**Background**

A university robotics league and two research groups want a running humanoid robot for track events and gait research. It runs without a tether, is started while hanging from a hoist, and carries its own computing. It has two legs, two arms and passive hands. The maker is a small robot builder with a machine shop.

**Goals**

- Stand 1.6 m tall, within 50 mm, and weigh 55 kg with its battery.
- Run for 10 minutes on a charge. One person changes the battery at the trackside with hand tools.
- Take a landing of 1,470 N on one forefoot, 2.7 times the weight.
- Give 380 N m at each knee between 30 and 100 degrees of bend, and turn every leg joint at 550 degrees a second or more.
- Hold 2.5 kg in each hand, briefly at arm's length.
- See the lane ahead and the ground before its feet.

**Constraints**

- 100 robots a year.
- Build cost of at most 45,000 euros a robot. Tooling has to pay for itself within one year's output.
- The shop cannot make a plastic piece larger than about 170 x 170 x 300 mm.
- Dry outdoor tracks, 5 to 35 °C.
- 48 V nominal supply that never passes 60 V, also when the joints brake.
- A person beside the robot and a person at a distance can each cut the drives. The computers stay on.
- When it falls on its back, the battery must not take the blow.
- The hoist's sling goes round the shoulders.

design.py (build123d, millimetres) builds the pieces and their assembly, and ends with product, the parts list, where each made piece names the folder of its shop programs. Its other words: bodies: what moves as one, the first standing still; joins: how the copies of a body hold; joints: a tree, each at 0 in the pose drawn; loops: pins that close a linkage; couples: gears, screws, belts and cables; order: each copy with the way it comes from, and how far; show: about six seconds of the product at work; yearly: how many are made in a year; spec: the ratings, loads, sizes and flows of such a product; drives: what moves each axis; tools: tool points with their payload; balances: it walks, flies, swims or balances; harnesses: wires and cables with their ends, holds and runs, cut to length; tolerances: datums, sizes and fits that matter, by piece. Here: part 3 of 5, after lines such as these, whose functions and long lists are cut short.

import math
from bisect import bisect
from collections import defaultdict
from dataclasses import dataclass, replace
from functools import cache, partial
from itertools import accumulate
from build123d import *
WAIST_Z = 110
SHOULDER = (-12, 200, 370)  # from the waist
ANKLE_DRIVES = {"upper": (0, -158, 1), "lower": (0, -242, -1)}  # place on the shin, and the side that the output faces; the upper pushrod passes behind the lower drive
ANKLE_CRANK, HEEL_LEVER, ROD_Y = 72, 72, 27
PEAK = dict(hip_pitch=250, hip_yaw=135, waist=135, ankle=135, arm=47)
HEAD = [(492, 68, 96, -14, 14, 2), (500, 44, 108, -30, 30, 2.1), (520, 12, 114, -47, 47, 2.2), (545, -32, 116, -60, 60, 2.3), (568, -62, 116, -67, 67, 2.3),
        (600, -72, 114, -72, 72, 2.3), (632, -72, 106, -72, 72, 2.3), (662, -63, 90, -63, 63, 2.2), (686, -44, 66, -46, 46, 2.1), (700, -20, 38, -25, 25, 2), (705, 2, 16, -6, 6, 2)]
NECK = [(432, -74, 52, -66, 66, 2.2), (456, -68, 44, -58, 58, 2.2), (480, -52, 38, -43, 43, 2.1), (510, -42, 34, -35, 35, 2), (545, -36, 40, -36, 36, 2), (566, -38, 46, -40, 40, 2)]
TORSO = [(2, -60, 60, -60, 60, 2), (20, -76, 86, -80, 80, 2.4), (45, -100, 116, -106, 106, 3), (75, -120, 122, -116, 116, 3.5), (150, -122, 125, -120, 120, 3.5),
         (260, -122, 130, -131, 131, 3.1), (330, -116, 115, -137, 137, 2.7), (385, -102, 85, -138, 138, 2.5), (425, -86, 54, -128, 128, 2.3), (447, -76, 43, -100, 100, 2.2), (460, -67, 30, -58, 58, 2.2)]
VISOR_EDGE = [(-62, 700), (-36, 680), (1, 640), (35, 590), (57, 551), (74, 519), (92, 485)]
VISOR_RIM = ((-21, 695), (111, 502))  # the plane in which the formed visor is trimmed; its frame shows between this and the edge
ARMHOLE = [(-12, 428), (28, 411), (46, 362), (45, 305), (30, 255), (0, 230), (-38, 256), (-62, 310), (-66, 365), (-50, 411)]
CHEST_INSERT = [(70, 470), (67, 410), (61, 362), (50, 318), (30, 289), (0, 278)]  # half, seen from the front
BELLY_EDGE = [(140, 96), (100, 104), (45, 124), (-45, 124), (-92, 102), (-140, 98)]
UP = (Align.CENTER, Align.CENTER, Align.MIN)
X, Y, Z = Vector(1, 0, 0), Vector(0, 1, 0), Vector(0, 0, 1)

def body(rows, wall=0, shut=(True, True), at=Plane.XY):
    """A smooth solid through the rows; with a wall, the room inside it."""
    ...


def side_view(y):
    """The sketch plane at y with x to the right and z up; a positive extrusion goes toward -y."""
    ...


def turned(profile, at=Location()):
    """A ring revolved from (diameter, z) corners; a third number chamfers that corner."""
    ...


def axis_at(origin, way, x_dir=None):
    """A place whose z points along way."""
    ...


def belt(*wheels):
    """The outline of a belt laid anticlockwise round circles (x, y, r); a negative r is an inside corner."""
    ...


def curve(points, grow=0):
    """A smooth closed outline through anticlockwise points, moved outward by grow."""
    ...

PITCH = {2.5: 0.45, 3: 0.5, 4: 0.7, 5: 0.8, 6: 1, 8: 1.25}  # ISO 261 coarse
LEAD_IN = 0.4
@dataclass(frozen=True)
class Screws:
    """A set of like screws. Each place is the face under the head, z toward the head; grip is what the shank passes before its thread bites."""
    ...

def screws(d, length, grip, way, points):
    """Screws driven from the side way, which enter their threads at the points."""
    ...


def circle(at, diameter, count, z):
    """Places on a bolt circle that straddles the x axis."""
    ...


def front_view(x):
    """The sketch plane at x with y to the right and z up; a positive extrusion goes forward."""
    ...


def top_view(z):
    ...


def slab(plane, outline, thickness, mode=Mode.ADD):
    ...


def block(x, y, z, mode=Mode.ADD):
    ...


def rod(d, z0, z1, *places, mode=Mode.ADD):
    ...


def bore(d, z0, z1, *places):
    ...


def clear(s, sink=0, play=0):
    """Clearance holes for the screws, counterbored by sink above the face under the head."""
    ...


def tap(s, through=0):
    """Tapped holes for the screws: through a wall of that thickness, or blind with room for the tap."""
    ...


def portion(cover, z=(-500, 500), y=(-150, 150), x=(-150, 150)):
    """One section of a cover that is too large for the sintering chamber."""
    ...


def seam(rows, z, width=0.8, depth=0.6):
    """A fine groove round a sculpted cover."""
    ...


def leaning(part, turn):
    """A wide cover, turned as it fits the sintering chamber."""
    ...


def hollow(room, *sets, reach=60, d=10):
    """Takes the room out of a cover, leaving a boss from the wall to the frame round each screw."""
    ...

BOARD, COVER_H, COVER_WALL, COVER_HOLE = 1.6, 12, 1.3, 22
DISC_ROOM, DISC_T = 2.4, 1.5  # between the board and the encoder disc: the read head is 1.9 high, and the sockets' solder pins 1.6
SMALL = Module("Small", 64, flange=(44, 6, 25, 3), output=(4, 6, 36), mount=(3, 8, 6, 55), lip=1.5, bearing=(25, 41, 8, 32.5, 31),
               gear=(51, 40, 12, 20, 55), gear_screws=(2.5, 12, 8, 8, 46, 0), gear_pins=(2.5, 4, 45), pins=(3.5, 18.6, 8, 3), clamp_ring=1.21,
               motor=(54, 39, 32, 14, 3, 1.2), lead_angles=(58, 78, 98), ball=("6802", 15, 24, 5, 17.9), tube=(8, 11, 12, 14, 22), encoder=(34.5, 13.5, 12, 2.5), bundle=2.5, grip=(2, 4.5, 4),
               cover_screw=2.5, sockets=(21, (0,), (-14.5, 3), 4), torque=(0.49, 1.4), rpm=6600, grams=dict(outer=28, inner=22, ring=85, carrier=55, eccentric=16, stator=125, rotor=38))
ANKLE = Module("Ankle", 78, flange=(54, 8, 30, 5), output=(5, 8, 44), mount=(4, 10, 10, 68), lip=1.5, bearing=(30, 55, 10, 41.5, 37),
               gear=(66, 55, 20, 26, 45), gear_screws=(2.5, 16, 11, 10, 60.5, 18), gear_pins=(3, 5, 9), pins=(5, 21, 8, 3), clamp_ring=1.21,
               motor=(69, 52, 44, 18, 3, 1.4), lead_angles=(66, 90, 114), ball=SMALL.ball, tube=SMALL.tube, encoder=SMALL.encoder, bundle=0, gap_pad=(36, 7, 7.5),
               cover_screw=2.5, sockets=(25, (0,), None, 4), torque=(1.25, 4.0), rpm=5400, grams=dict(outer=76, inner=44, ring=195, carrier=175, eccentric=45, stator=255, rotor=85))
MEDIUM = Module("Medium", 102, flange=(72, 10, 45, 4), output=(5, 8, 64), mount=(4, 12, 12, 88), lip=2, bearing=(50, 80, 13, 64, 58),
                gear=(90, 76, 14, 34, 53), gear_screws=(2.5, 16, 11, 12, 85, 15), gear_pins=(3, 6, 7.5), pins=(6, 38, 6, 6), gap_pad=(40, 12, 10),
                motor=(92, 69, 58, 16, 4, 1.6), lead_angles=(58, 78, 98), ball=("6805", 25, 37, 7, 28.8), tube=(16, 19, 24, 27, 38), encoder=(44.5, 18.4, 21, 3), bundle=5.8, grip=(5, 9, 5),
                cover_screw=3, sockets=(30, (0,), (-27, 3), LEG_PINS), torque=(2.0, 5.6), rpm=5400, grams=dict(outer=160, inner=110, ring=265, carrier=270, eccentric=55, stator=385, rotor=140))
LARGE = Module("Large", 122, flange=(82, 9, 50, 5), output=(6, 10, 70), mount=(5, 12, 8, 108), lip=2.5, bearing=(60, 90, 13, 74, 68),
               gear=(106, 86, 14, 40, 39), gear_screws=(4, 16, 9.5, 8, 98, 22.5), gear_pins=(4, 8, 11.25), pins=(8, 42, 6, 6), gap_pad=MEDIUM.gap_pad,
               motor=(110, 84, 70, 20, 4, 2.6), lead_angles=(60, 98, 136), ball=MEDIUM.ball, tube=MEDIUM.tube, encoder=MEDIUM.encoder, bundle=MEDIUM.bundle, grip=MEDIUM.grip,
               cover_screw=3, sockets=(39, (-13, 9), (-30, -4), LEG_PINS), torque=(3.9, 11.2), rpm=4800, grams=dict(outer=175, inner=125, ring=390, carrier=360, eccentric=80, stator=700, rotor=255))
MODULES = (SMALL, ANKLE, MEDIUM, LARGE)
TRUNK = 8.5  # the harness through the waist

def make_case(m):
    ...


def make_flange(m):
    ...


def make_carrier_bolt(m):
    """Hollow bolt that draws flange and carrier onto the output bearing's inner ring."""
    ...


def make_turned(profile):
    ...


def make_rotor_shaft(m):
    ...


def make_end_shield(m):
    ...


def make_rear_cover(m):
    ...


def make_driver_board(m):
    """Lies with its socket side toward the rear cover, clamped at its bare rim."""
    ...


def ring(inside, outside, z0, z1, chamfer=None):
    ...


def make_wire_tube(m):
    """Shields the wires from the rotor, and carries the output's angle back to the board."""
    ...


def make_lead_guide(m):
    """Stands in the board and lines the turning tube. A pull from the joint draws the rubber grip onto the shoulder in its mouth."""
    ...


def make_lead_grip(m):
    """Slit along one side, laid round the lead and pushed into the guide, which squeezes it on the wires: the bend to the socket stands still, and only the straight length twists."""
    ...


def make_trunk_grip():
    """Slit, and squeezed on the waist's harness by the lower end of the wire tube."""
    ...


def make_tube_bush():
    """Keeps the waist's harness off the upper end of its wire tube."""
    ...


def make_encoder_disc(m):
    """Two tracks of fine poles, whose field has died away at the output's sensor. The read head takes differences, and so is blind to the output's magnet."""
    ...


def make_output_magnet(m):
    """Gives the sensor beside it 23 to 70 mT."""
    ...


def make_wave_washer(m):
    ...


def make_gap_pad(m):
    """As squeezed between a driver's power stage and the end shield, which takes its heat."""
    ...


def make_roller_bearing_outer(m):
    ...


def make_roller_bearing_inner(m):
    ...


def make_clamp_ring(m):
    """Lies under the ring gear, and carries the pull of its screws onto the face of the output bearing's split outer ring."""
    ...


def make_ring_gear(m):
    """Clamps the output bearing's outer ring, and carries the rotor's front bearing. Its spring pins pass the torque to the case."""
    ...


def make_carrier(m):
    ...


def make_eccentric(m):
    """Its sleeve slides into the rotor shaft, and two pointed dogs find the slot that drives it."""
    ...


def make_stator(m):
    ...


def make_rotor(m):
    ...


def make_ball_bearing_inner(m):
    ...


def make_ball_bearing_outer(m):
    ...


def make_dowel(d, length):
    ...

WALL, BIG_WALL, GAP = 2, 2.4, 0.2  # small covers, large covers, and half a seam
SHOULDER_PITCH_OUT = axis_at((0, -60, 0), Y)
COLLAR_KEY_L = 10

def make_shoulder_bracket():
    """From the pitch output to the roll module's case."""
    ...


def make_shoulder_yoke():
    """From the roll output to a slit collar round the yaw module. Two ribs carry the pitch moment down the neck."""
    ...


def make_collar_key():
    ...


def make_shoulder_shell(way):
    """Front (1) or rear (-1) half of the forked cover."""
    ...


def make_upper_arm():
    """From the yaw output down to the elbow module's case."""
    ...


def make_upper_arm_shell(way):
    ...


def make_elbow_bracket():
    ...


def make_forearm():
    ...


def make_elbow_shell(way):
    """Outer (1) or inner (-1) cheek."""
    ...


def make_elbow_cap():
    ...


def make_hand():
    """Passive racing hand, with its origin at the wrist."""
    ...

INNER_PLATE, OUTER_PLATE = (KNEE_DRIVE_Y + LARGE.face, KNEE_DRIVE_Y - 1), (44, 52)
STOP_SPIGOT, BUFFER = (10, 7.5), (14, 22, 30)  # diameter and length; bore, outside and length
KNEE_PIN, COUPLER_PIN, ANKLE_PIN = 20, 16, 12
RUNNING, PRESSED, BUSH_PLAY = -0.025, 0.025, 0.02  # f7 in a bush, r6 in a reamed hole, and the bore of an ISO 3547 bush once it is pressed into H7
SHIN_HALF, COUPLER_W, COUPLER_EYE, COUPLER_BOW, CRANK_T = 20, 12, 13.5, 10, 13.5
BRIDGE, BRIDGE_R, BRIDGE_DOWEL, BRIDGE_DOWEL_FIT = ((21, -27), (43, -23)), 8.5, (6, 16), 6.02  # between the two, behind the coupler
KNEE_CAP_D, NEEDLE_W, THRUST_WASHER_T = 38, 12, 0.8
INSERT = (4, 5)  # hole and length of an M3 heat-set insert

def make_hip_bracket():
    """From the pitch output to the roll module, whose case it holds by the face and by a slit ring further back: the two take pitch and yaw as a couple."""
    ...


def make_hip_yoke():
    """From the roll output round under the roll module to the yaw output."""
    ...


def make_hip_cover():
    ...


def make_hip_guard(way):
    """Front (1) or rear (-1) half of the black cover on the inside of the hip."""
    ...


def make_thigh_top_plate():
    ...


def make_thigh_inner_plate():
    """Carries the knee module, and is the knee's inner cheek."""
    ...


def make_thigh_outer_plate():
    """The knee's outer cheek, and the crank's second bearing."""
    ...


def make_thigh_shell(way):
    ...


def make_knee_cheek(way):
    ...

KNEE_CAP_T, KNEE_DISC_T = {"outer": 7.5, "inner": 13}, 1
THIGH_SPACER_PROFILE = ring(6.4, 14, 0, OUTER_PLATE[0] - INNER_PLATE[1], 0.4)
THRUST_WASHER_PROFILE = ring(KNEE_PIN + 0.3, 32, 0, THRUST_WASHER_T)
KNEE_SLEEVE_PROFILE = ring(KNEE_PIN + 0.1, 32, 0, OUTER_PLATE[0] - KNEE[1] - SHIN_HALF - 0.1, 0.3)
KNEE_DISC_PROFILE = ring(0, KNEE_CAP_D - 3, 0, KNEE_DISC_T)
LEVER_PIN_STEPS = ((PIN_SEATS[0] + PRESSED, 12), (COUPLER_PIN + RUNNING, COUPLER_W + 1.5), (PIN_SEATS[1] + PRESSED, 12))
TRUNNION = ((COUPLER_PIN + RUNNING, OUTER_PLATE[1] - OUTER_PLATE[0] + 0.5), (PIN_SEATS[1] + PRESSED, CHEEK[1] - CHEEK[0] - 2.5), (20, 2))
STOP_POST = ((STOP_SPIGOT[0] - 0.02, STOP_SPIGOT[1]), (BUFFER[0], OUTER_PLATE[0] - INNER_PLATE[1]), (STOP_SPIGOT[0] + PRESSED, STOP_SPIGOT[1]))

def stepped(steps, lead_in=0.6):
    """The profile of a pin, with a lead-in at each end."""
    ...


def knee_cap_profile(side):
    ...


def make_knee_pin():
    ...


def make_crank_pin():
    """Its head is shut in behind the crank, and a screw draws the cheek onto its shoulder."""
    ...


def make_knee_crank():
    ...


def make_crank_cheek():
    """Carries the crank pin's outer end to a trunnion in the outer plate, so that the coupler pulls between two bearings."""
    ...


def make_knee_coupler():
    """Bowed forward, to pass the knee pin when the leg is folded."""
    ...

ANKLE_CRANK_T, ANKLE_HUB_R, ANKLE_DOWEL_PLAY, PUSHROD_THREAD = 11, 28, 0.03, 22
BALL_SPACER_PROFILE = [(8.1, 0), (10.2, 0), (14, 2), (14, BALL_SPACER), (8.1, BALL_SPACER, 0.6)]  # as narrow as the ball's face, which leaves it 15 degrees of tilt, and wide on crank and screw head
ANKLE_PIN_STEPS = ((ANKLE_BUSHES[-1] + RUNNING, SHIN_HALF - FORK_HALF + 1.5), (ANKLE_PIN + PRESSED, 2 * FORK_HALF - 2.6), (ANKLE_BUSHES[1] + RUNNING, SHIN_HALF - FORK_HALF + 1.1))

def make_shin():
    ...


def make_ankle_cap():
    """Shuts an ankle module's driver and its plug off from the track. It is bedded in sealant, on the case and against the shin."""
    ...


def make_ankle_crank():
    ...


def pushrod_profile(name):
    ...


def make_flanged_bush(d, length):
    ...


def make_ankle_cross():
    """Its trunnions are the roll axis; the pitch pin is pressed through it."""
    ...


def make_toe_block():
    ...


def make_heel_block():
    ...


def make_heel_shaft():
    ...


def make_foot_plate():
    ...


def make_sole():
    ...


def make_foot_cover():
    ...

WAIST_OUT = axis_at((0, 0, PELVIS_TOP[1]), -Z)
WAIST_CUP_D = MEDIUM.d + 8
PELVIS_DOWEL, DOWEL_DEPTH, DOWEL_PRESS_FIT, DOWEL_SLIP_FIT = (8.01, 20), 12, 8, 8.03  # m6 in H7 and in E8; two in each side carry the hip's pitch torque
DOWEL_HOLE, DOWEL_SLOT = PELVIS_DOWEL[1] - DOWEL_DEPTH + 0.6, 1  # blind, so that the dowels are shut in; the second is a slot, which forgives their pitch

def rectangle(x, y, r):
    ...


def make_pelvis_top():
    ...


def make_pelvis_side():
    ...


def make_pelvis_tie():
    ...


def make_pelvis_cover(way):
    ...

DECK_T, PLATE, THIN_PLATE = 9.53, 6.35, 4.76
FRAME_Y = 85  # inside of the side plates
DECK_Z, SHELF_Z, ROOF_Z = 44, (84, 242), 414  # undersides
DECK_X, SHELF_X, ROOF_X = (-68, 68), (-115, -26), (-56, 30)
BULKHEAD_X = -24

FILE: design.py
WAIST_CASE = Pos(0, 0, -WAIST_Z) * WAIST_OUT
WAIST_FLANGE_D, WAIST_PILOT = WAIST_CUP_D + 22, MEDIUM.d + 6
WAIST_CUP_PROFILE = [(MEDIUM.spigot, -1, 1), (WAIST_CUP_D, -1, 1), (WAIST_CUP_D, -46), (WAIST_FLANGE_D, -46), (WAIST_FLANGE_D, -54, 0.5), (WAIST_PILOT - 0.05, -54), (WAIST_PILOT - 0.05, -56, 0.4),
                     (MEDIUM.d + 0.2, -56, 0.4), (MEDIUM.d + 0.2, MEDIUM.face), (MEDIUM.spigot, MEDIUM.face, LEAD_IN)]
DECK_BOLTS = Screws(5, 16, DECK_T, circle(Location(), WAIST_CUP_D + 11, 8, DECK_Z + DECK_T))
SHOULDER_PITCH_CASE = Pos(SHOULDER) * SHOULDER_PITCH_OUT
SOCKET_L, SOCKET_FLANGE = SHOULDER_PITCH_CASE.position.Y - FRAME_Y - PLATE, 6
SOCKET_PROFILE = [(SMALL.spigot, -1, 0.8), (72, -1, 2), (72, SOCKET_FLANGE - SOCKET_L), (92, SOCKET_FLANGE - SOCKET_L, 0.5), (92, -SOCKET_L), (69.8, -SOCKET_L), (69.8, -SOCKET_L - 2, 0.4), (SMALL.d + 0.2, -SOCKET_L - 2, 0.4),
                  (SMALL.d + 0.2, SMALL.face), (SMALL.spigot, SMALL.face, LEAD_IN)]
SOCKET_BOLTS = Screws(5, 12, SOCKET_FLANGE, circle(Location(), 82, 4, SOCKET_FLANGE - SOCKET_L))

FRAME_SCREWS = {"deck": screws(5, 20, PLATE, Y, [(x, FRAME_Y, DECK_Z + DECK_T / 2) for x in (-28, -14, 0, 14, 28)]),
                **{name: screws(3, 12, PLATE, Y, [(x, FRAME_Y, z + PLATE / 2) for x in (-80, -42)]) for name, z in zip(("lower shelf", "upper shelf"), SHELF_Z)},
                "roof": screws(3, 12, PLATE, Y, [(x, FRAME_Y, ROOF_Z + PLATE / 2) for x in (-44, -35, 11, 20)]),
                "bulkhead": screws(2.5, 12, PLATE, Y, [(BULKHEAD_X + THIN_PLATE / 2, FRAME_Y, z) for z in (100, 164, 228, 292)])}
DECK_DOWEL, DECK_DOWEL_DEPTH, DECK_PRESS_FIT, DECK_SLIP_FIT = (5.01, 20), 14, 5, 5.03  # two in each side carry the trunk's pitch moment: 1.6 kN each at 250 N m
DECK_DOWELS = [axis_at((x, FRAME_Y, DECK_Z + DECK_T / 2), Y) for x in (-39, 39)]  # the second stands in a slot
BULKHEAD_LEG_Y = 63  # its two legs stand on the deck, and keep the sides from racking
BULKHEAD_FOOT_SCREWS = screws(2.5, 16, DECK_T, -Z, [(BULKHEAD_X + THIN_PLATE / 2, y, DECK_Z + DECK_T) for y in (68, 78)])
TORSO_SPLIT, TORSO_TOP, ARMHOLE_Y = -8, 453, 118
ARMHOLE_SCREWS = {way: screws(3, 35, ARMHOLE_Y + WALL - FRAME_Y - PLATE, Y, [(x, FRAME_Y + PLATE, 306)]) for way, x in ((1, 22), (-1, -42))}
FLANK_SCREWS = {way: screws(3, 8, 2.5, Y, [(x, FRAME_Y + PLATE, 150)]) for way, x in ((1, 10), (-1, -36))}
BELLY_SCREWS = screws(3, 8, 2.5, Y, [(x, FRAME_Y + PLATE, z) for x in (-17, 17) for z in (61, 76)])
BATTERY = ((-104, BULKHEAD_X - 0.2), (-84.6, 84.6), (SHELF_Z[0] + PLATE, SHELF_Z[1] - 0.3))  # the shelves stand 11 proud of it, and take a fall on the back
BATTERY_PAD = (12, (-55, 55), (104, 194))
DOOR = ((-88, 88), (79, 300))
DOOR_SCREWS = screws(3, 8, 2.5, -X, [(SHELF_X[0], y, z + PLATE / 2) for y in (-44, 44) for z in SHELF_Z])
BULKHEAD_FRONT = BULKHEAD_X + THIN_PLATE
POWER_BOARD, STANDOFF = (140, 120), 8
POWER_BOARD_AT = axis_at((BULKHEAD_FRONT + STANDOFF, 0, 190), X)
POWER_BOARD_HOLES = [*((x * (POWER_BOARD[0] / 2 - 5), y * (POWER_BOARD[1] / 2 - 5)) for x in (-1, 1) for y in (-1, 1)), (0, 5 - POWER_BOARD[1] / 2), (-8, 24)]
POWER_SOCKETS = dict(J1=(4.5, 14), J2=(5, -44), J3=(-23, -44), J4=(54, -44), J5=(-57, -44), J6=(-38, -44), J7=(-60, 38), J8=(-36, 50), J9=(30, 56), J10=(-54, 56), J11=(-2, -6),
                     J12=(43.5, -46), J13=(46, 55.5), J14=(31.5, -46), J15=(59.5, -26), J16=(-64.5, -26), J17=(30, -35), J18=(-1.5, -32))  # pin 1 of each, on the board
# The brake resistors lie on a plate of their own at the deck's front edge, 90 from the battery.
BRAKE_RESISTOR = (65, 27, 26, 47.5)  # length, width, height, width over its feet
BRAKE_X, BRAKE_Z = DECK_X[1] + THIN_PLATE, 106
BRAKE_RESISTORS = [axis_at((BRAKE_X, 39 * side, BRAKE_Z), X, Y * side) for side in (1, -1)]
BRAKE_RESISTOR_SCREWS = Screws(4, 8, 3.5, tuple(Pos(17.5 * i, 18.5 * k, 3.5) for i in (-1, 1) for k in (-1, 1)))
BRAKE_PLATE_SCREWS = screws(4, 12, THIN_PLATE, X, [(DECK_X[1], y, DECK_Z + DECK_T / 2) for y in (-44, 0, 44)])
THERMOSTAT, THERMOSTAT_AT = (20, 8, 4), axis_at((DECK_X[1], 0, BRAKE_Z), -X, Z)
RECEIVER, RECEIVER_AT = (48, 30, 20), axis_at((BULKHEAD_FRONT, 52, 112), X)
RECEIVER_SCREWS = Screws(3, 6, 2, tuple(Pos((RECEIVER[0] / 2 + 4) * k, 0, 2) for k in (-1, 1)))
SADDLE, SADDLE_Z = (34, 12, 3.5), 103  # width over its feet, height, feet
SADDLE_SCREWS = screws(3, 8, SADDLE[2], X, [(BULKHEAD_FRONT, y, SADDLE_Z) for y in (-12, 12)])
POWER_BOARD_SCREWS = Screws(3, 14, STANDOFF + BOARD, tuple(POWER_BOARD_AT * Pos(x, y, BOARD) for x, y in POWER_BOARD_HOLES))
FANS = [axis_at((BULKHEAD_X, y, 280), -X) for y in (-44, 44)]
FAN_SCREWS = Screws(3, 20, 15, tuple(at * Pos(20 * k, 20 * k, 15) for at in FANS for k in (-1, 1)))
AI_COMPUTER, AI_COMPUTER_AT = (104, 76, 50), axis_at((BULKHEAD_FRONT, 0, 346), X)
MOTION_COMPUTER, MOTION_COMPUTER_AT = (90, 64, 24), axis_at((BULKHEAD_X, 0, 366), -X)
STOP_AT, STOP_TABS = axis_at((-113, 58, 308), -X), -34
POWER_BUTTON_AT, CHARGE_SOCKET_AT = axis_at((-113, -58, 308), -X), axis_at((-108, -58, 346), -X)
CHEST_LIGHT_AT = axis_at((113, 0, 328), X.rotate(Axis.Y, -18))
BELLY_LIGHT_AT = axis_at((119.5, 0, 75), X)
BELLY_CAMERA_AT = axis_at((87, 0, 31), X.rotate(Axis.Y, 50), Y)
NECK_BASE = ROOF_Z + PLATE
NECK_BORES = {24: 560, 18: 600}  # each up to that height
NECK_POST_PROFILE = [(24, NECK_BASE - 2, 0.5), (27.8, NECK_BASE - 2, 0.4), (27.8, NECK_BASE), (54, NECK_BASE), (54, NECK_BASE + 5, 0.5), (32, NECK_BASE + 5), (32, 600, 0.5), (18, 600),
                     (18, NECK_BORES[24]), (24, NECK_BORES[24])]
NECK_BOLTS = Screws(4, 10, 5, circle(Location(), 44, 4, NECK_BASE + 5))
COWL_SCREWS = screws(3, 8, 3.5, -X, [(-16, 0, z) for z in (490, 530)])
HEAD_PLATE_X, NECK_FLAT_Z = 15, 568
HEAD_PLATE_BOLTS = screws(4, 12, PLATE, X, [(HEAD_PLATE_X, 0, z) for z in (577, 592)])
CAMERA_SPACER = 40
HEAD_CAMERA_AT = axis_at((HEAD_PLATE_X + PLATE + CAMERA_SPACER, 0, 612), X)
CAMERA_SCREWS = screws(3, 50, PLATE + CAMERA_SPACER, -X, [(HEAD_CAMERA_AT.position.X, y, 612) for y in (-22.5, 22.5)])
VISOR_SCREWS = screws(2.9, 16, PLATE, -X, [(HEAD_PLATE_X + PLATE, y, 618) for y in (-52, 52)])
HEAD_SHELL_SCREWS = screws(3, 8, 2, -X, [(HEAD_PLATE_X, y, 596) for y in (-42, 42)])
CHEST_BOND_Z, BACK_BOND_Z = 262, 289  # the sections of each shell are sintered apart, then bonded and filled before painting
DOOR_LEAN, VISOR_LEAN = Rot(0, 0, 45), Rot(0, 35, 0)
VISOR_T, VISOR_LEDGE = 1.8, (-6, 8)
VISOR_PLANE = Plane((VISOR_RIM[0][0], 0, VISOR_RIM[0][1]), Y, (VISOR_RIM[0][1] - VISOR_RIM[1][1], 0, VISOR_RIM[1][0] - VISOR_RIM[0][0]))
NECK_SEAM_Z, CHEST_VENT = 508, (88, 18, 381)  # the vent's width, height and place


def both(s):
    """The screws on the left, with their like on the right."""
    return replace(s, places=s.places + tuple(mirrored(at) for at in s.places))


def mirrored(at):
    plane = Plane(at)
    flip = lambda v: Vector(v.X, -v.Y, v.Z)
    return Plane(flip(plane.origin), flip(plane.x_dir), flip(plane.z_dir)).location


def moved(s, at):
    return replace(s, places=tuple(at * place for place in s.places))


def computer_screws(size, at=Location()):
    return Screws(3, 6, 2, tuple(at * Pos(x * (size[0] / 2 + 5), y * (size[1] / 2 - 6), 2) for x in (-1, 1) for y in (-1, 1)))


def make_waist_cup():
    with BuildPart() as cup:
        add(turned(WAIST_CUP_PROFILE))
        clear(MEDIUM.mounting(), 5)
        tap(moved(DECK_BOLTS, WAIST_CASE.inverse()), through=8)
    return cup.part


def make_shoulder_socket():
    """Carries the pitch module, and takes a hoist's sling round its neck."""
    with BuildPart() as socket:
        add(turned(SOCKET_PROFILE))
        clear(SMALL.mounting(), 4)
        clear(SOCKET_BOLTS)
    return socket.part


def make_deck():
    with BuildPart() as deck:
        slab(top_view(DECK_Z), rectangle(DECK_X, (-FRAME_Y, FRAME_Y), 24), DECK_T)
        bore(WAIST_PILOT + 0.2, DECK_Z, DECK_Z + DECK_T)
        clear(DECK_BOLTS)
        clear(both(BULKHEAD_FOOT_SCREWS), play=0.2)
        tap(both(FRAME_SCREWS["deck"]))
        tap(BRAKE_PLATE_SCREWS)
        bore(DECK_PRESS_FIT, -DECK_DOWEL_DEPTH - 1.5, 0, *DECK_DOWELS, *map(mirrored, DECK_DOWELS))
    return deck.part


def round_backed(x, half, r):
    return belt((x[0] + r, r - half, r), (x[1] - 4, 4 - half, 4), (x[1] - 4, half - 4, 4), (x[0] + r, half - r, r))


def make_battery_shelf():
    z = SHELF_Z[0]
    with BuildPart() as shelf:
        slab(top_view(z), round_backed(SHELF_X, FRAME_Y, 33), PLATE)
        slab(top_view(z), rectangle((-101, -76), (-44, 16), 5), PLATE, Mode.SUBTRACT)  # for the battery's plugs
        slab(top_view(z), rectangle((-101, -76), (24, 56), 8), PLATE, Mode.SUBTRACT)
        for y in ((-68, -24), (-16, 16), (24, 68)):
            slab(top_view(z), rectangle((-69, -35), y, 8), PLATE, Mode.SUBTRACT)
        tap(both(FRAME_SCREWS["lower shelf"]))
        tap(replace(DOOR_SCREWS, places=DOOR_SCREWS.places[::2]))
    return shelf.part


def make_roof():
    with BuildPart() as roof:
        slab(top_view(ROOF_Z), rectangle(ROOF_X, (-FRAME_Y, FRAME_Y), 4), PLATE)
        bore(28, ROOF_Z, NECK_BASE)
        for y in ((-72, -34), (34, 72)):
            slab(top_view(ROOF_Z), rectangle((-42, 16), y, 10), PLATE, Mode.SUBTRACT)
        tap(NECK_BOLTS, through=PLATE)
        tap(both(FRAME_SCREWS["roof"]))
    return roof.part


def make_torso_side():
    with BuildPart() as side:
        plane = side_view(FRAME_Y + PLATE)
        slab(plane, belt((-42, 47, 6), (42, 47, 6), (30, 310, 12), (26, 402, 6), (21, 418, 5), (-45, 418, 5), (-52, 400, 6), (-80, 250, 10), (-82, 88, 8)), PLATE)
        for x, heights in (((-75, -34), ((102, 139), (161, 230))), ((-64, -34), ((260, 292),)), ((-11, 26), ((90, 134), (166, 290)))):
            for z in heights:
                slab(plane, rectangle(x, z, 10), PLATE, Mode.SUBTRACT)
        bore(70, -60, -40, SHOULDER_PITCH_CASE)
        tap(moved(SOCKET_BOLTS, SHOULDER_PITCH_CASE), through=PLATE)
        bore(DECK_SLIP_FIT, 0, PLATE, DECK_DOWELS[0])
        slab(Plane(DECK_DOWELS[1]), belt((-DOWEL_SLOT, 0, DECK_SLIP_FIT / 2), (DOWEL_SLOT, 0, DECK_SLIP_FIT / 2)), PLATE, Mode.SUBTRACT)
        for s in FRAME_SCREWS.values():
            clear(s)
        for s in (*ARMHOLE_SCREWS.values(), *FLANK_SCREWS.values(), BELLY_SCREWS):
            tap(s, through=PLATE)
    return side.part


def make_bulkhead():
    with BuildPart() as bulkhead:
        plane = front_view(BULKHEAD_X)
        slab(plane, rectangle((-FRAME_Y, FRAME_Y), (DECK_Z + DECK_T, 318), 2), THIN_PLATE)
        slab(plane, rectangle((-66, 66), (300, 410), 4), THIN_PLATE)
        for window in (rectangle((-BULKHEAD_LEG_Y, BULKHEAD_LEG_Y), (0, 96), 10), rectangle((-52, 52), (146, 204), 10), rectangle((-36, 36), (332, 392), 10), rectangle((-13, 13), (262, 302), 8)):
            slab(plane, window, THIN_PLATE, Mode.SUBTRACT)
        bore(46, -THIN_PLATE, 0, *FANS)
        tap(both(FRAME_SCREWS["bulkhead"]))
        tap(both(BULKHEAD_FOOT_SCREWS))
        for s in (POWER_BOARD_SCREWS, FAN_SCREWS, computer_screws(AI_COMPUTER, AI_COMPUTER_AT), computer_screws(MOTION_COMPUTER, MOTION_COMPUTER_AT),
                  SADDLE_SCREWS, moved(RECEIVER_SCREWS, RECEIVER_AT)):
            tap(s, through=THIN_PLATE)
    return bulkhead.part


def make_power_board():
    with BuildPart() as board:
        with BuildSketch():
            RectangleRounded(*POWER_BOARD, 3)
            with Locations(*POWER_BOARD_HOLES):
                Circle(1.6, mode=Mode.SUBTRACT)
        extrude(amount=BOARD)
    return board.part


def make_battery():
    with BuildPart() as battery:
        slab(top_view(BATTERY[2][0]), round_backed(BATTERY[0], BATTERY[1][1], 24), BATTERY[2][1] - BATTERY[2][0])
        slab(front_view(BATTERY[0][0]), rectangle((-35, 35), (200, 222), 8), 12, Mode.SUBTRACT)  # finger grip
    return battery.part


def make_battery_pad():
    """Foam, as squeezed between the door and the pack."""
    with BuildPart() as pad:
        slab(front_view(BATTERY[0][0]), rectangle(*BATTERY_PAD[1:], 8), -BATTERY_PAD[0])
    return pad.part


def make_brake_plate():
    half, (length, _, _, feet) = BRAKE_RESISTORS[0].position.Y, BRAKE_RESISTOR
    with BuildPart() as plate:
        plane = front_view(DECK_X[1])
        slab(plane, rectangle((-half - length / 2, half + length / 2), (BRAKE_Z - feet / 2, BRAKE_Z + feet / 2), 6), THIN_PLATE)
        slab(plane, rectangle((-52, 52), (DECK_Z - 2, BRAKE_Z), 4), THIN_PLATE)
        slab(plane, rectangle((-36, 36), (56, 81), 6), THIN_PLATE, Mode.SUBTRACT)  # for the waist drive's plug and the belly light's lead
        clear(BRAKE_PLATE_SCREWS)
        for at in BRAKE_RESISTORS:
            tap(moved(BRAKE_RESISTOR_SCREWS, at), through=THIN_PLATE)
    return plate.part


def make_brake_resistor():
    length, width, height, feet = BRAKE_RESISTOR
    with BuildPart() as resistor:
        Box(length, feet, BRAKE_RESISTOR_SCREWS.grip, align=UP)
        Box(length, width, height, align=UP)
        with Locations((0, 0, height)), GridLocations(1, 4.5, 1, 5):
            Box(length, 2, 6, mode=Mode.SUBTRACT)  # cooling ribs
        clear(BRAKE_RESISTOR_SCREWS)
    return resistor.part


def make_thermostat():
    with BuildPart() as thermostat:
        with BuildSketch():
            RectangleRounded(*THERMOSTAT[:2], 1)
        extrude(amount=THERMOSTAT[2])
    return thermostat.part


def make_stop_receiver():
    width, height, depth = RECEIVER
    with BuildPart() as receiver:
        slab(Plane.XY, rectangle((-width / 2 - 7.5, width / 2 + 7.5), (-6, 6), 3), RECEIVER_SCREWS.grip)
        slab(Plane.XY, rectangle((-width / 2, width / 2), (-height / 2, height / 2), 3), depth)
        clear(RECEIVER_SCREWS)
    return receiver.part


def make_trunk_saddle():
    """Holds the waist's harness on the joint's axis, by a tie through its slot, so that it hangs clear of the turning tube."""
    width, height, feet = SADDLE
    z = (SADDLE_Z - height / 2, SADDLE_Z + height / 2)
    with BuildPart() as saddle:
        slab(front_view(BULKHEAD_FRONT), rectangle((-width / 2, width / 2), z, 3), feet)
        block((BULKHEAD_FRONT, -3), (-5.5, 5.5), z)
        bore(TRUNK + 0.2, *z)
        block((-9.5, -7.5), (-6, 6), (SADDLE_Z - 2.5, SADDLE_Z + 2.5), Mode.SUBTRACT)
        clear(SADDLE_SCREWS, play=0.3)
    return saddle.part


def make_computer(size):
    width, height, depth = size
    with BuildPart() as computer:
        slab(Plane.XY, rectangle((-width / 2 - 9, width / 2 + 9), (-height / 2, height / 2), 3), 2)
        slab(Plane.XY, rectangle((-width / 2, width / 2), (-height / 2, height / 2), 3), depth)
        with Locations(*[(8 * k, 0, depth) for k in range(-4, 5)]):
            Box(5, height, depth / 2, mode=Mode.SUBTRACT)  # cooling fins
        clear(computer_screws(size))
    return computer.part


def make_fan(side, depth, holes):
    with BuildPart() as fan:
        slab(Plane.XY, rectangle((-side / 2, side / 2), (-side / 2, side / 2), 4), depth)
        bore(side - 3, 0, depth)
        rod(22, 0, depth - 1)
        with Locations(*[Rot(0, 0, k * 360 / 7) * Pos(side / 4 + 4.5, 0, depth / 2 - 0.5) * Rot(45, 0, 0) for k in range(7)]):
            Box(side / 2 - 11, 0.8 * depth, 1)
        bore(3.4, 0, depth, *[Pos(x * holes / 2, y * holes / 2, 0) for x in (-1, 1) for y in (-1, 1)])
    return fan.part


def make_panel_part(head, tabs):
    """A switch or socket for a hole of 16, with its solder tabs in a row."""
    with BuildPart() as part:
        add(turned([*head, (20, 0), (16, 0), (16, -12), (15, -12), (15, STOP_TABS + 6), (0, STOP_TABS + 6)]))
        with Locations((0, 0, STOP_TABS)), GridLocations(14 / tabs, 1, tabs, 1):
            Box(2.8, 0.5, 6, align=UP)
    return part.part


TIE_MOUNT = (12.5, 3.2)


def make_tie_mount():
    """The bundle lies along x on its bridge."""
    half, high = TIE_MOUNT[0] / 2, TIE_MOUNT[1]
    with BuildPart() as mount:
        slab(Plane.XY, rectangle((-half, half), (-half, half), 1.5), 1)
        block((-3.5, 3.5), (-2.5, 2.5), (0, high))
        block((-1.6, 1.6), (-3, 3), (1, high - 0.9), Mode.SUBTRACT)
    return mount.part


def make_light(width, height):
    with BuildPart() as light:
        slab(Plane.XY, rectangle((-width / 2, width / 2), (-height / 2, height / 2), 2), 3)
        block((-width / 2 - 2, width / 2 + 2), (-height / 2 - 2, height / 2 + 2), (-4, -2))
        slab(Plane.XY, rectangle((-width / 2, width / 2), (-height / 2, height / 2), 2), -2)
    return light.part


def light_seat(width, height, at):
    slab(Plane(at).offset(-2), rectangle((-width / 2 - 3, width / 2 + 3), (-height / 2 - 3, height / 2 + 3), 3), 2.8)
    slab(Plane(at).offset(-3), rectangle((-width / 2 - 0.2, width / 2 + 0.2), (-height / 2 - 0.2, height / 2 + 0.2), 2), 12, Mode.SUBTRACT)


CHEST_LIGHT, BELLY_LIGHT = (30, 40), (68, 9)


def make_head_camera():
    with BuildPart() as camera:
        slab(Plane.XY, belt((-32.5, 0, 12.5), (32.5, 0, 12.5)), 25)
        bore(9, 24, 25, *[Pos(x, 0, 0) for x in (-32, -17, 4, 33)])
        bore(3, 0, 5, Pos(-22.5, 0, 0), Pos(22.5, 0, 0))
    return camera.part


def make_ground_camera():
    with BuildPart() as camera:
        slab(top_view(-16), rectangle((-36, 36), (-11, 11), 4), 16)
        slab(Plane.XY, rectangle((-32, 32), (-8, 8), 4), 3)
    return camera.part


def below_belly_edge(shift):
    with BuildSketch() as region:
        Polygon(*[(x, z + shift) for x, z in BELLY_EDGE], (-140, -10), (140, -10), align=None)
    return region.sketch


def chest_insert_outline(grow):
    return curve([*CHEST_INSERT[::-1], (0, 500), *[(-y, z) for y, z in CHEST_INSERT[:-1]]], grow)


def armholes(grow):
    return [Solid.extrude(side_view((ARMHOLE_Y - grow) * side) * curve(ARMHOLE[::-1], grow), Y * 40 * side) for side in (1, -1)]


@cache
def torso_body(wall=0):
    return body(TORSO, wall)


def torso_half(way):
    """Adds the front (1) or rear (-1) half of the silver shell."""
    add(torso_body())
    block((TORSO_SPLIT + GAP * way, 150 * way), (-150, 150), (0, TORSO_TOP), Mode.INTERSECT)
    slab(side_view(150), below_belly_edge(GAP), 300, Mode.SUBTRACT)
    add(armholes(0), mode=Mode.SUBTRACT)
    room = torso_body(BIG_WALL).split(top_view(TORSO_TOP - BIG_WALL), Keep.BOTTOM)
    hollow(room.cut(*armholes(BIG_WALL)), both(ARMHOLE_SCREWS[way]), both(FLANK_SCREWS[way]), reach=40, d=11)
    bore(74, -300, 10, SHOULDER_PITCH_CASE)
    add(body([(z, x0 - 0.6, x1 + 0.6, y0 - 0.6, y1 + 0.6, n) for z, x0, x1, y0, y1, n in NECK]), mode=Mode.SUBTRACT)


@cache
def chest_shell():
    with BuildPart() as chest:
        torso_half(1)
        slab(front_view(0), chest_insert_outline(GAP), 150, Mode.SUBTRACT)
        with BuildPart():  # the ledge that the insert is bonded to
            add(torso_body(2))
            add(torso_body(4.6), mode=Mode.SUBTRACT)
            slab(front_view(0), chest_insert_outline(5), 150, Mode.INTERSECT)
            slab(front_view(0), chest_insert_outline(-7), 150, Mode.SUBTRACT)
            block((0, 150), (-90, 90), (250, 418), Mode.INTERSECT)
    return chest.part


def make_chest():
    return portion(chest_shell(), (0, CHEST_BOND_Z))


def make_upper_chest():
    return portion(chest_shell(), (CHEST_BOND_Z, 470), (0, 150))


def make_chest_insert():
    with BuildPart() as insert:
        add(torso_body())
        slab(front_view(0.4), chest_insert_outline(-GAP), 150, Mode.INTERSECT)
        add(torso_body(1.9), mode=Mode.SUBTRACT)
        add(body([(z, x0 - 0.6, x1 + 0.6, y0 - 0.6, y1 + 0.6, n) for z, x0, x1, y0, y1, n in NECK]), mode=Mode.SUBTRACT)
        width, height, z = CHEST_VENT
        vent = lambda grow: belt(((height - width) / 2, z, height / 2 + grow), ((width - height) / 2, z, height / 2 + grow))
        slab(front_view(40), vent(0), 80, Mode.SUBTRACT)  # air outlet
        with BuildPart():  # its sunken grille, too narrow for a finger
            add(torso_body(1.5))
            slab(front_view(40), vent(3), 80, Mode.INTERSECT)
            add(torso_body(3.5), mode=Mode.SUBTRACT)
            for rise in (-4.5, 4.5):
                slab(front_view(40), belt((8 - width / 2, z + rise, 3.5), (width / 2 - 8, z + rise, 3.5)), 80, Mode.SUBTRACT)
        with BuildPart(mode=Mode.SUBTRACT):  # the collar's step
            slab(top_view(415), belt((0, 0, 66), (-5, 0, 66)), 60)
            add(torso_body(0.6), mode=Mode.SUBTRACT)
        light_seat(*CHEST_LIGHT, CHEST_LIGHT_AT)
    return insert.part


def door_outline(grow):
    return rectangle(*[(low - grow, high + grow) for low, high in DOOR], 6 + grow)


def make_back():
    with BuildPart() as back:
        torso_half(-1)
        split(bisect_by=top_view(BACK_BOND_Z))
        with BuildSketch(front_view(-70)):
            with Locations(*[(0, 296 + 9 * k) for k in range(8)]):
                SlotOverall(64, 4)  # air inlet
        extrude(amount=-70, mode=Mode.SUBTRACT)
        for at in (STOP_AT, POWER_BUTTON_AT, CHARGE_SOCKET_AT):
            rod(36, -3, 4, at)
            bore(32, 0, 20, at)
            bore(26, -12, -3, at)
            bore(16.2, -3, 0, at)
    return back.part


def make_back_flank():
    with BuildPart() as flank:
        torso_half(-1)
        slab(front_view(-60), door_outline(GAP), -90, Mode.SUBTRACT)
    return portion(flank.part, (0, BACK_BOND_Z), (0, 150))


def make_battery_door():
    with BuildPart() as door:
        add(torso_body())
        slab(front_view(-60), door_outline(-GAP), -90, Mode.INTERSECT)
        split(bisect_by=top_view(BACK_BOND_Z - 2 * GAP), keep=Keep.BOTTOM)
        hollow(torso_body(BIG_WALL), DOOR_SCREWS, reach=30)
        with BuildPart():  # low ribs make a flat for the foam pad
            for y in range(-50, 51, 20):
                block((-130, BATTERY[0][0] - BATTERY_PAD[0]), (y - 2, y + 2), BATTERY_PAD[2])
            add(torso_body(2), mode=Mode.INTERSECT)
    return leaning(door.part, DOOR_LEAN)


@cache
def belly_shell():
    with BuildPart() as belly:
        add(torso_body())
        slab(side_view(150), below_belly_edge(-GAP), 300, Mode.INTERSECT)
        pad = Solid.extrude(Plane(BELLY_CAMERA_AT) * rectangle((-39, 39), (-13, 13), 5).face(), Plane(BELLY_CAMERA_AT).z_dir * 20)
        hollow(torso_body(BIG_WALL).cut(pad), both(BELLY_SCREWS), reach=40, d=11)
        bore(WAIST_CUP_D + 2, -5, 12)
        slab(front_view(-60), door_outline(GAP), -90, Mode.SUBTRACT)
        slab(Plane(BELLY_CAMERA_AT), rectangle((-32.3, 32.3), (-8.3, 8.3), 4), 25, Mode.SUBTRACT)
        light_seat(*BELLY_LIGHT, BELLY_LIGHT_AT)
    return belly.part


def make_belly(way):
    return portion(belly_shell(), x=(0, 150 * way))


def make_armhole_panel(way):
    """Front (1) or rear (-1) half, which comes off with its shell while the arm stays on."""
    with BuildPart() as panel:
        slab(side_view(ARMHOLE_Y + WALL), curve(ARMHOLE[::-1], -0.5), WALL)
        bore(73, -30, 0, SHOULDER_PITCH_CASE)
        clear(ARMHOLE_SCREWS[way], play=0.3)
        block((TORSO_SPLIT + GAP * way, 150 * way), (0, 150), (0, TORSO_TOP), Mode.INTERSECT)
    return panel.part


# ---------------------------------------------------------------- neck and head
def make_neck_post():
    with BuildPart() as post:
        add(turned(NECK_POST_PROFILE))
        block((HEAD_PLATE_X, 20), (-20, 20), (NECK_FLAT_Z, 600), Mode.SUBTRACT)
        clear(NECK_BOLTS)
        tap(HEAD_PLATE_BOLTS, through=8)
        tap(COWL_SCREWS, through=8)
    return post.part


def make_neck_cowl():
    with BuildPart() as cowl:
        add(body(NECK))
        hollow(body(NECK, WALL, (False, False)), COWL_SCREWS, reach=45)
        seam(NECK, NECK_SEAM_Z)
    return cowl.part


def make_head_plate():
    with BuildPart() as plate:
        slab(front_view(HEAD_PLATE_X), belt((-10, 575, 6), (10, 575, 6), (42, 596, 8), (52, 618, 6), (-52, 618, 6), (-42, 596, 8)), PLATE)
        for s in (HEAD_PLATE_BOLTS, CAMERA_SCREWS, VISOR_SCREWS):
            clear(s)
        tap(HEAD_SHELL_SCREWS, through=PLATE)
    return plate.part


def visor_region(grow):
    """All that lies before the visor's edge, with the throat."""
    with BuildPart() as region:
        with BuildSketch(side_view(90)):
            with BuildLine():
                edge = Spline(*[(x - grow, z - grow) for x, z in VISOR_EDGE])
                Polyline(edge @ 1, (140, 480), (140, 720), (-62, 720), edge @ 0)
            make_face()
        extrude(amount=180, dir=-Y)
        block((24 if grow < 0 else 4, 120), (-39 - grow, 39 + grow), (480, 570))
    return region.part


def head_form(*sets):
    add(body(HEAD))
    hollow(body(HEAD, BIG_WALL), *sets, reach=90)
    bore(80, 500, 575, Pos(2, 0, 0))


def before_rim(start, end, mode):
    with Locations(VISOR_PLANE.offset(start)):
        Box(600, 600, end - start, align=UP, mode=mode)


def make_visor_frame():
    """Border, chin and throat, with the ledge that the visor is bonded to."""
    with BuildPart() as frame:
        head_form()
        before_rim(-GAP, 200, Mode.SUBTRACT)
        with BuildPart():
            add(body(HEAD, VISOR_T + 0.15))
            before_rim(*VISOR_LEDGE, Mode.INTERSECT)
            add(body(HEAD, 5), mode=Mode.SUBTRACT)
        add(visor_region(-GAP), mode=Mode.INTERSECT)
        for at in VISOR_SCREWS.places:
            _, y, z = at.position
            slab(front_view(HEAD_PLATE_X + PLATE), belt((y, z, 4.5), (math.copysign(64.5, y), z, 4.5)), 13)
        bore(2.3, -PLATE, -20, *VISOR_SCREWS.places)
    return leaning(frame.part, VISOR_LEAN)


def make_visor():
    """One sheet of smoked polycarbonate, formed; it lies on its rim."""
    with BuildPart() as visor:
        add(body(HEAD))
        add(body(HEAD, VISOR_T), mode=Mode.SUBTRACT)
        before_rim(0, 200, Mode.INTERSECT)
    return leaning(visor.part, VISOR_PLANE.location.inverse())


def make_head_shell():
    with BuildPart() as shell:
        head_form(HEAD_SHELL_SCREWS)
        add(visor_region(GAP), mode=Mode.SUBTRACT)
    return shell.part


# ---------------------------------------------------------------- parts list
PIECES, MAKERS = {}, {}
AL7075, AL6061, ALLOY_STEEL = "aluminium 7075-T6", "aluminium 6061-T6", "alloy steel 42CrMo4"  # the steel is bought quenched and tempered
SILVER, BLACK, GRAPHITE = "#9fa09d paint", "#15171c paint", "#4a4c50 paint"
BARE, DYED_BLACK, DYED_GREY = "aluminium", "#15171c anodised", "#4a4c50 anodised"


def made(name, maker, material, finish, **more):
    MAKERS[name] = maker
    PIECES[name] = dict(folder=name.lower().replace(" ", "_"), material=material, finish=finish, **more)


def make_mirrored(maker):
    with BuildPart() as piece:
        add(maker())
        mirror(about=Plane.XZ, mode=Mode.REPLACE)
    return piece.part


def handed(name, maker, material, finish):
    maker = cache(maker)
    made(f"Left {name}", maker, material, finish)
    made(f"Right {name}", partial(make_mirrored, maker), material, finish)


def bought(name, maker, sold_as, material=None, finish=None, grams=None, **more):
    MAKERS[name] = maker
    PIECES[name] = dict(bought=sold_as, **{k: v for k, v in dict(material=material, finish=finish, grams=grams).items() if v}, **more)


def thread(male, d, pitch, start, end):
    return {"male": male, "d": d, "pitch": pitch, "from": start, "to": end}

for m in MODULES:
    size, g = m.name, m.grams
    made(f"{size} case", partial(make_case, m), AL6061, DYED_GREY if m in (SMALL, ANKLE) else DYED_BLACK)
    made(f"{size} rotor shaft", partial(make_rotor_shaft, m), AL7075, BARE)
    made(f"{size} wire tube", partial(make_wire_tube, m), "stainless steel 304", "steel")
    gears = f"hollow cycloidal reducer set {m.gear[0]} x {m.gear[2]}, {m.ratio + 1} rollers, two discs of {m.ratio} lobes, {m.ratio}:1" + (m is ANKLE) * f", 60 N m, {PEAK['ankle']} N m repeated peak"
    bought(f"{size} ring gear", partial(make_ring_gear, m), gears, "steel", "blackened steel", g["ring"])
    bought(f"{size} disc carrier", partial(make_carrier, m), gears, "steel", "steel", g["carrier"], threads=[thread(False, m.tube[2], 1, (0, 0, m.gear_top + m.pins[3]), (0, 0, m.gear_top - 1.5))])
    bought(f"{size} eccentric", partial(make_eccentric, m), gears, "steel", "steel", g["eccentric"])
    motor = f"frameless torque motor {m.motor[0]} x {m.motor[3]}, 48 V, {m.torque[0]} N m, {m.torque[1]} N m peak, {m.rpm} rpm"
    bought(f"{size} stator", partial(make_stator, m), motor, "laminated silicon steel", "copper", g["stator"])
    bought(f"{size} rotor", partial(make_rotor, m), motor, "steel ring with neodymium magnets", "nickel", g["rotor"])
    made(f"{size} flange", partial(make_flange, m), AL7075, DYED_GREY)
    made(f"{size} carrier bolt", partial(make_carrier_bolt, m), ALLOY_STEEL, "blackened steel", threads=[thread(True, m.tube[2], 1, (0, 0, m.gear_top - 1), (0, 0, m.gear_top + m.pins[3] + 3))])
    made(f"{size} end shield", partial(make_end_shield, m), AL6061, DYED_GREY)
    made(f"{size} rear cover", partial(make_rear_cover, m), AL6061, BARE if m in (SMALL, ANKLE) else DYED_BLACK)
    if m.clamp_ring:
        made(f"{size} clamp ring", partial(make_clamp_ring, m), "stainless steel 304", "steel")
    if m.grip:
        made(f"{size} lead guide", partial(make_lead_guide, m), "PA12", "white plastic")
        bought(f"Lead grip {m.grip[0]}", partial(make_lead_grip, m), "slit silicone sleeve {} x {} x {}, 60 Shore A".format(*m.grip), "silicone rubber", "black rubber", round(m.grip[1] / 35, 1))
    made(f"{size} driver board", partial(make_driver_board, m), "FR4", "green")
    rollers = "crossed roller bearing {} x {} x {}, split outer ring, sealed".format(*m.bearing)
    bought(f"{size} output bearing outer ring", partial(make_roller_bearing_outer, m), rollers, "bearing steel", "ground steel", g["outer"])
    bought(f"{size} output bearing inner ring", partial(make_roller_bearing_inner, m), rollers, "bearing steel", "ground steel", g["inner"])
    bought(f"{size} encoder disc", partial(make_encoder_disc, m), f"magnetic nonius encoder disc {m.encoder[0]} x {DISC_T}, 32 and 31 pole pairs", "steel with a ferrite layer", "blackened steel", round(m.encoder[0] ** 2 / 180))
    bought(f"{size} output magnet", partial(make_output_magnet, m), f"encoder ring magnet {m.encoder[2]} x {m.tube[0]} x {m.encoder[3]}, 1.35 T, magnetised across", "neodymium", "nickel", 1 if m in (SMALL, ANKLE) else 3)
    bought(f"Bearing {m.ball[0]} inner ring", partial(make_ball_bearing_inner, m), f"BEARING {m.ball[0]}")
    bought(f"Bearing {m.ball[0]} outer ring", partial(make_ball_bearing_outer, m), f"BEARING {m.ball[0]}")
    bought(f"Wave washer {m.ball[2]}", partial(make_wave_washer, m), f"wave washer for a bearing seat of {m.ball[2]}, 2.5 high when free, 40 N at 1", "spring steel", "blackened steel", round(m.ball[2] / 115, 1), flexible=True)
    bought(f"Dowel {m.flange[3]}x10", partial(make_dowel, m.flange[3], 10), f"ISO2338 {m.flange[3]}x10")
bought("Tube bush", make_tube_bush, "flanged cable bush 13 x 15 x 7", "PA6", "white plastic", 0.4)
bought("Trunk grip", make_trunk_grip, "slit silicone cable bush 7.5 x 15 x 10, 60 Shore A", "silicone rubber", "black rubber", 1.6)

made("Pelvis top", make_pelvis_top, AL7075, DYED_BLACK)
made("Pelvis side", make_pelvis_side, AL7075, DYED_BLACK)
made("Pelvis tie", make_pelvis_tie, AL6061, DYED_BLACK)
made("Pelvis front cover", partial(make_pelvis_cover, 1), "PA12", BLACK)
made("Pelvis rear cover", partial(make_pelvis_cover, -1), "PA12", BLACK)
made("Waist cup", make_waist_cup, AL6061, DYED_BLACK)
made("Deck", make_deck, AL6061, BARE)
made("Torso side", make_torso_side, AL6061, BARE)
made("Battery shelf", make_battery_shelf, AL6061, BARE)
made("Bulkhead", make_bulkhead, AL6061, BARE)
made("Brake plate", make_brake_plate, AL6061, BARE)
made("Trunk saddle", make_trunk_saddle, "PA12", "white plastic")
made("Roof", make_roof, AL6061, BARE)
made("Shoulder socket", make_shoulder_socket, AL6061, DYED_BLACK)
made("Power board", make_power_board, "FR4", "green")
made("Chest", make_chest, "PA12", SILVER)
handed("upper chest", make_upper_chest, "PA12", SILVER)
made("Back", make_back, "PA12", SILVER)
handed("back flank", make_back_flank, "PA12", SILVER)
made("Belly front", partial(make_belly, 1), "PA12", BLACK)
made("Belly rear", partial(make_belly, -1), "PA12", BLACK)
made("Battery door", make_battery_door, "PA12", SILVER)
made("Chest insert", make_chest_insert, "PA12", GRAPHITE)
for side, way in (("front", 1), ("rear", -1)):
    made(f"Armhole {side} panel", partial(make_armhole_panel, way), "ABS", "#15171c plastic")
made("Neck post", make_neck_post, AL6061, BARE)
made("Neck cowl", make_neck_cowl, "PA12", BLACK)
made("Head plate", make_head_plate, AL6061, BARE)
made("Head shell", make_head_shell, "PA12", SILVER)
made("Visor", make_visor, "PC", "#05080f plastic")  # smoked, which looks black from outside
made("Visor frame", make_visor_frame, "PA12", "#05080f paint")

made("Shoulder bracket", make_shoulder_bracket, AL7075, DYED_GREY)
made("Shoulder yoke", make_shoulder_yoke, AL7075, DYED_GREY)
handed("shoulder front shell", partial(make_shoulder_shell, 1), "PA12", SILVER)
handed("shoulder rear shell", partial(make_shoulder_shell, -1), "PA12", SILVER)
handed("upper arm", make_upper_arm, AL7075, SILVER)
handed("upper arm front shell", partial(make_upper_arm_shell, 1), "PA12", SILVER)
handed("upper arm rear shell", partial(make_upper_arm_shell, -1), "PA12", SILVER)
handed("elbow bracket", make_elbow_bracket, AL7075, BARE)
handed("elbow outer shell", partial(make_elbow_shell, 1), "PA12", SILVER)
handed("elbow inner shell", partial(make_elbow_shell, -1), "PA12", SILVER)
made("Elbow cap", make_elbow_cap, "PA12", "#8c8d8b paint")
made("Forearm", make_forearm, AL6061, SILVER)
handed("hand", make_hand, "PA12", BLACK)

made("Hip bracket", make_hip_bracket, AL7075, DYED_BLACK)
handed("hip yoke", make_hip_yoke, AL7075, DYED_BLACK)
handed("hip cover", make_hip_cover, "PA12", SILVER)
handed("hip front guard", partial(make_hip_guard, 1), "PA12", BLACK)
handed("hip rear guard", partial(make_hip_guard, -1), "PA12", BLACK)
handed("thigh top plate", make_thigh_top_plate, AL7075, DYED_BLACK)
handed("thigh inner plate", make_thigh_inner_plate, AL7075, BARE)
made("Thigh outer plate", make_thigh_outer_plate, AL7075, BARE)
made("Thigh spacer", partial(make_turned, THIGH_SPACER_PROFILE), AL6061, BARE)
for side, way in (("outer", 1), ("inner", -1)):
    handed(f"thigh {side} shell", partial(make_thigh_shell, way), "PA12", SILVER)
    handed(f"knee {side} cheek", partial(make_knee_cheek, way), "PA12", SILVER)
handed("knee crank", make_knee_crank, ALLOY_STEEL, "blackened steel")
handed("crank cheek", make_crank_cheek, AL7075, BARE)
made("Knee coupler", make_knee_coupler, ALLOY_STEEL, "nickel")
made("Crank pin", make_crank_pin, ALLOY_STEEL, "ground steel")
made("Crank trunnion", partial(make_turned, stepped(TRUNNION)), ALLOY_STEEL, "ground steel")
made("Knee stop", partial(make_turned, stepped(STOP_POST)), ALLOY_STEEL, "blackened steel")
made("Lever pin", partial(make_turned, stepped(LEVER_PIN_STEPS)), ALLOY_STEEL, "ground steel")
made("Knee pin", make_knee_pin, "hardened shaft steel", "ground steel")
made("Knee thrust washer", partial(make_turned, THRUST_WASHER_PROFILE), "acetal (POM)", "black plastic")
made("Knee sleeve", partial(make_turned, KNEE_SLEEVE_PROFILE), "acetal (POM)", "black plastic")
for side in KNEE_CAP_T:
    made(f"Knee {side} cap", partial(make_turned, knee_cap_profile(side)), AL6061, DYED_BLACK)
made("Knee cap disc", partial(make_turned, KNEE_DISC_PROFILE), "ABS", "#2e2f2e plastic")
made("Ankle drive cap", make_ankle_cap, "PA12", SILVER)
handed("shin", make_shin, AL7075, "#8c8f94 anodised")
made("Ankle crank", make_ankle_crank, AL7075, DYED_BLACK, threads=[thread(False, 8, PITCH[8], (ANKLE_CRANK, 0, 0), (ANKLE_CRANK, 0, ANKLE_CRANK_T))])
for name in ANKLE_DRIVES:
    length = pushrod_profile(name)[2][1]
    made(f"{name.title()} pushrod", partial(make_turned, pushrod_profile(name)), ALLOY_STEEL, "blackened steel",
         threads=[thread(True, 8, PITCH[8], (0, 0, 0), (0, 0, PUSHROD_THREAD)), thread(True, 8, PITCH[8], (0, 0, length), (0, 0, length - PUSHROD_THREAD))])
made("Ball spacer", partial(make_turned, BALL_SPACER_PROFILE), ALLOY_STEEL, "blackened steel")
made("Ankle cross", make_ankle_cross, ALLOY_STEEL, "blackened steel")
made("Ankle pin", partial(make_turned, stepped(ANKLE_PIN_STEPS)), ALLOY_STEEL, "ground steel")
made("Toe block", make_toe_block, AL7075, DYED_BLACK)
made("Heel block", make_heel_block, AL7075, DYED_BLACK)
made("Heel shaft", make_heel_shaft, ALLOY_STEEL, "blackened steel")
made("Foot plate", make_foot_plate, AL7075, DYED_BLACK)
made("Foot cover", make_foot_cover, "PA12", "#2e2f2e paint")
made("Sole", make_sole, "rubber NR", "black rubber")

# The outsides of bushes and small dowels are drawn at their nominal sizes; they are sold oversize, which is their grip in a reamed hole
bought("Knee needle bearing", partial(make_turned, ring(KNEE_PIN + 0.03, 26, 0, NEEDLE_W, 0.5)), "drawn cup needle bearing HK2012, 20 x 26 x 12", "bearing steel", "steel", 14)
bought("Pelvis dowel", partial(make_dowel, *PELVIS_DOWEL), "hardened dowel pin 8 m6 x 20, steel, ISO 8734", "hardened steel, 60 HRC", "ground steel", 7.9)
bought("Deck dowel", partial(make_dowel, *DECK_DOWEL), "hardened dowel pin 5 m6 x 20, steel, ISO 8734", "hardened steel, 60 HRC", "ground steel", 3.1)
bought("Collar set screw", make_collar_key, "set screw with dog point M4 x 10, ISO 4028", "steel", "blackened steel", 0.6, threads=[thread(True, 4, PITCH[4], (0, 0, 0), (0, 0, 2 - COLLAR_KEY_L))])
bought("Insert", partial(make_turned, ring(3, INSERT[0], -INSERT[1], 0)), "INSERT M3x5")
for name, m, grams in (("Gap pad", LARGE, 5), ("Ankle gap pad", ANKLE, 3)):
    bought(name, partial(make_gap_pad, m), "self-adhesive thermal gap pad {} x {} x 3.5, 5 W/mK".format(*m.gap_pad), "silicone", "grey rubber", grams)
for name, length in (("Coupler bush", COUPLER_W), ("Trunnion bush", OUTER_PLATE[1] - OUTER_PLATE[0])):
    bought(name, partial(make_turned, ring(COUPLER_PIN + BUSH_PLAY, COUPLER_PIN + 2, 0, length, 0.3)), f"wrapped composite bush 16 x 18 x {length}", "steel, bronze and PTFE", "bronze", length * 0.4)
for d, length in ((12, 7), (14, 7), (12, 12)):
    bought(f"Flanged bush {d}x{length}", partial(make_flanged_bush, d, length), f"flanged composite bush {d} x {d + 2} x {length}, flange {d + 8}", "steel, bronze and PTFE", "bronze", 4)
bought("Dowel 6x16", partial(make_dowel, *BRIDGE_DOWEL), "ISO2338 6x16")
bought("Knee buffer", partial(make_turned, ring(*BUFFER[:2], 0, BUFFER[2], 1)), "hollow polyurethane rubber buffer 14 x 22 x 30, 95 Shore A", "polyurethane rubber", "black rubber", 8)
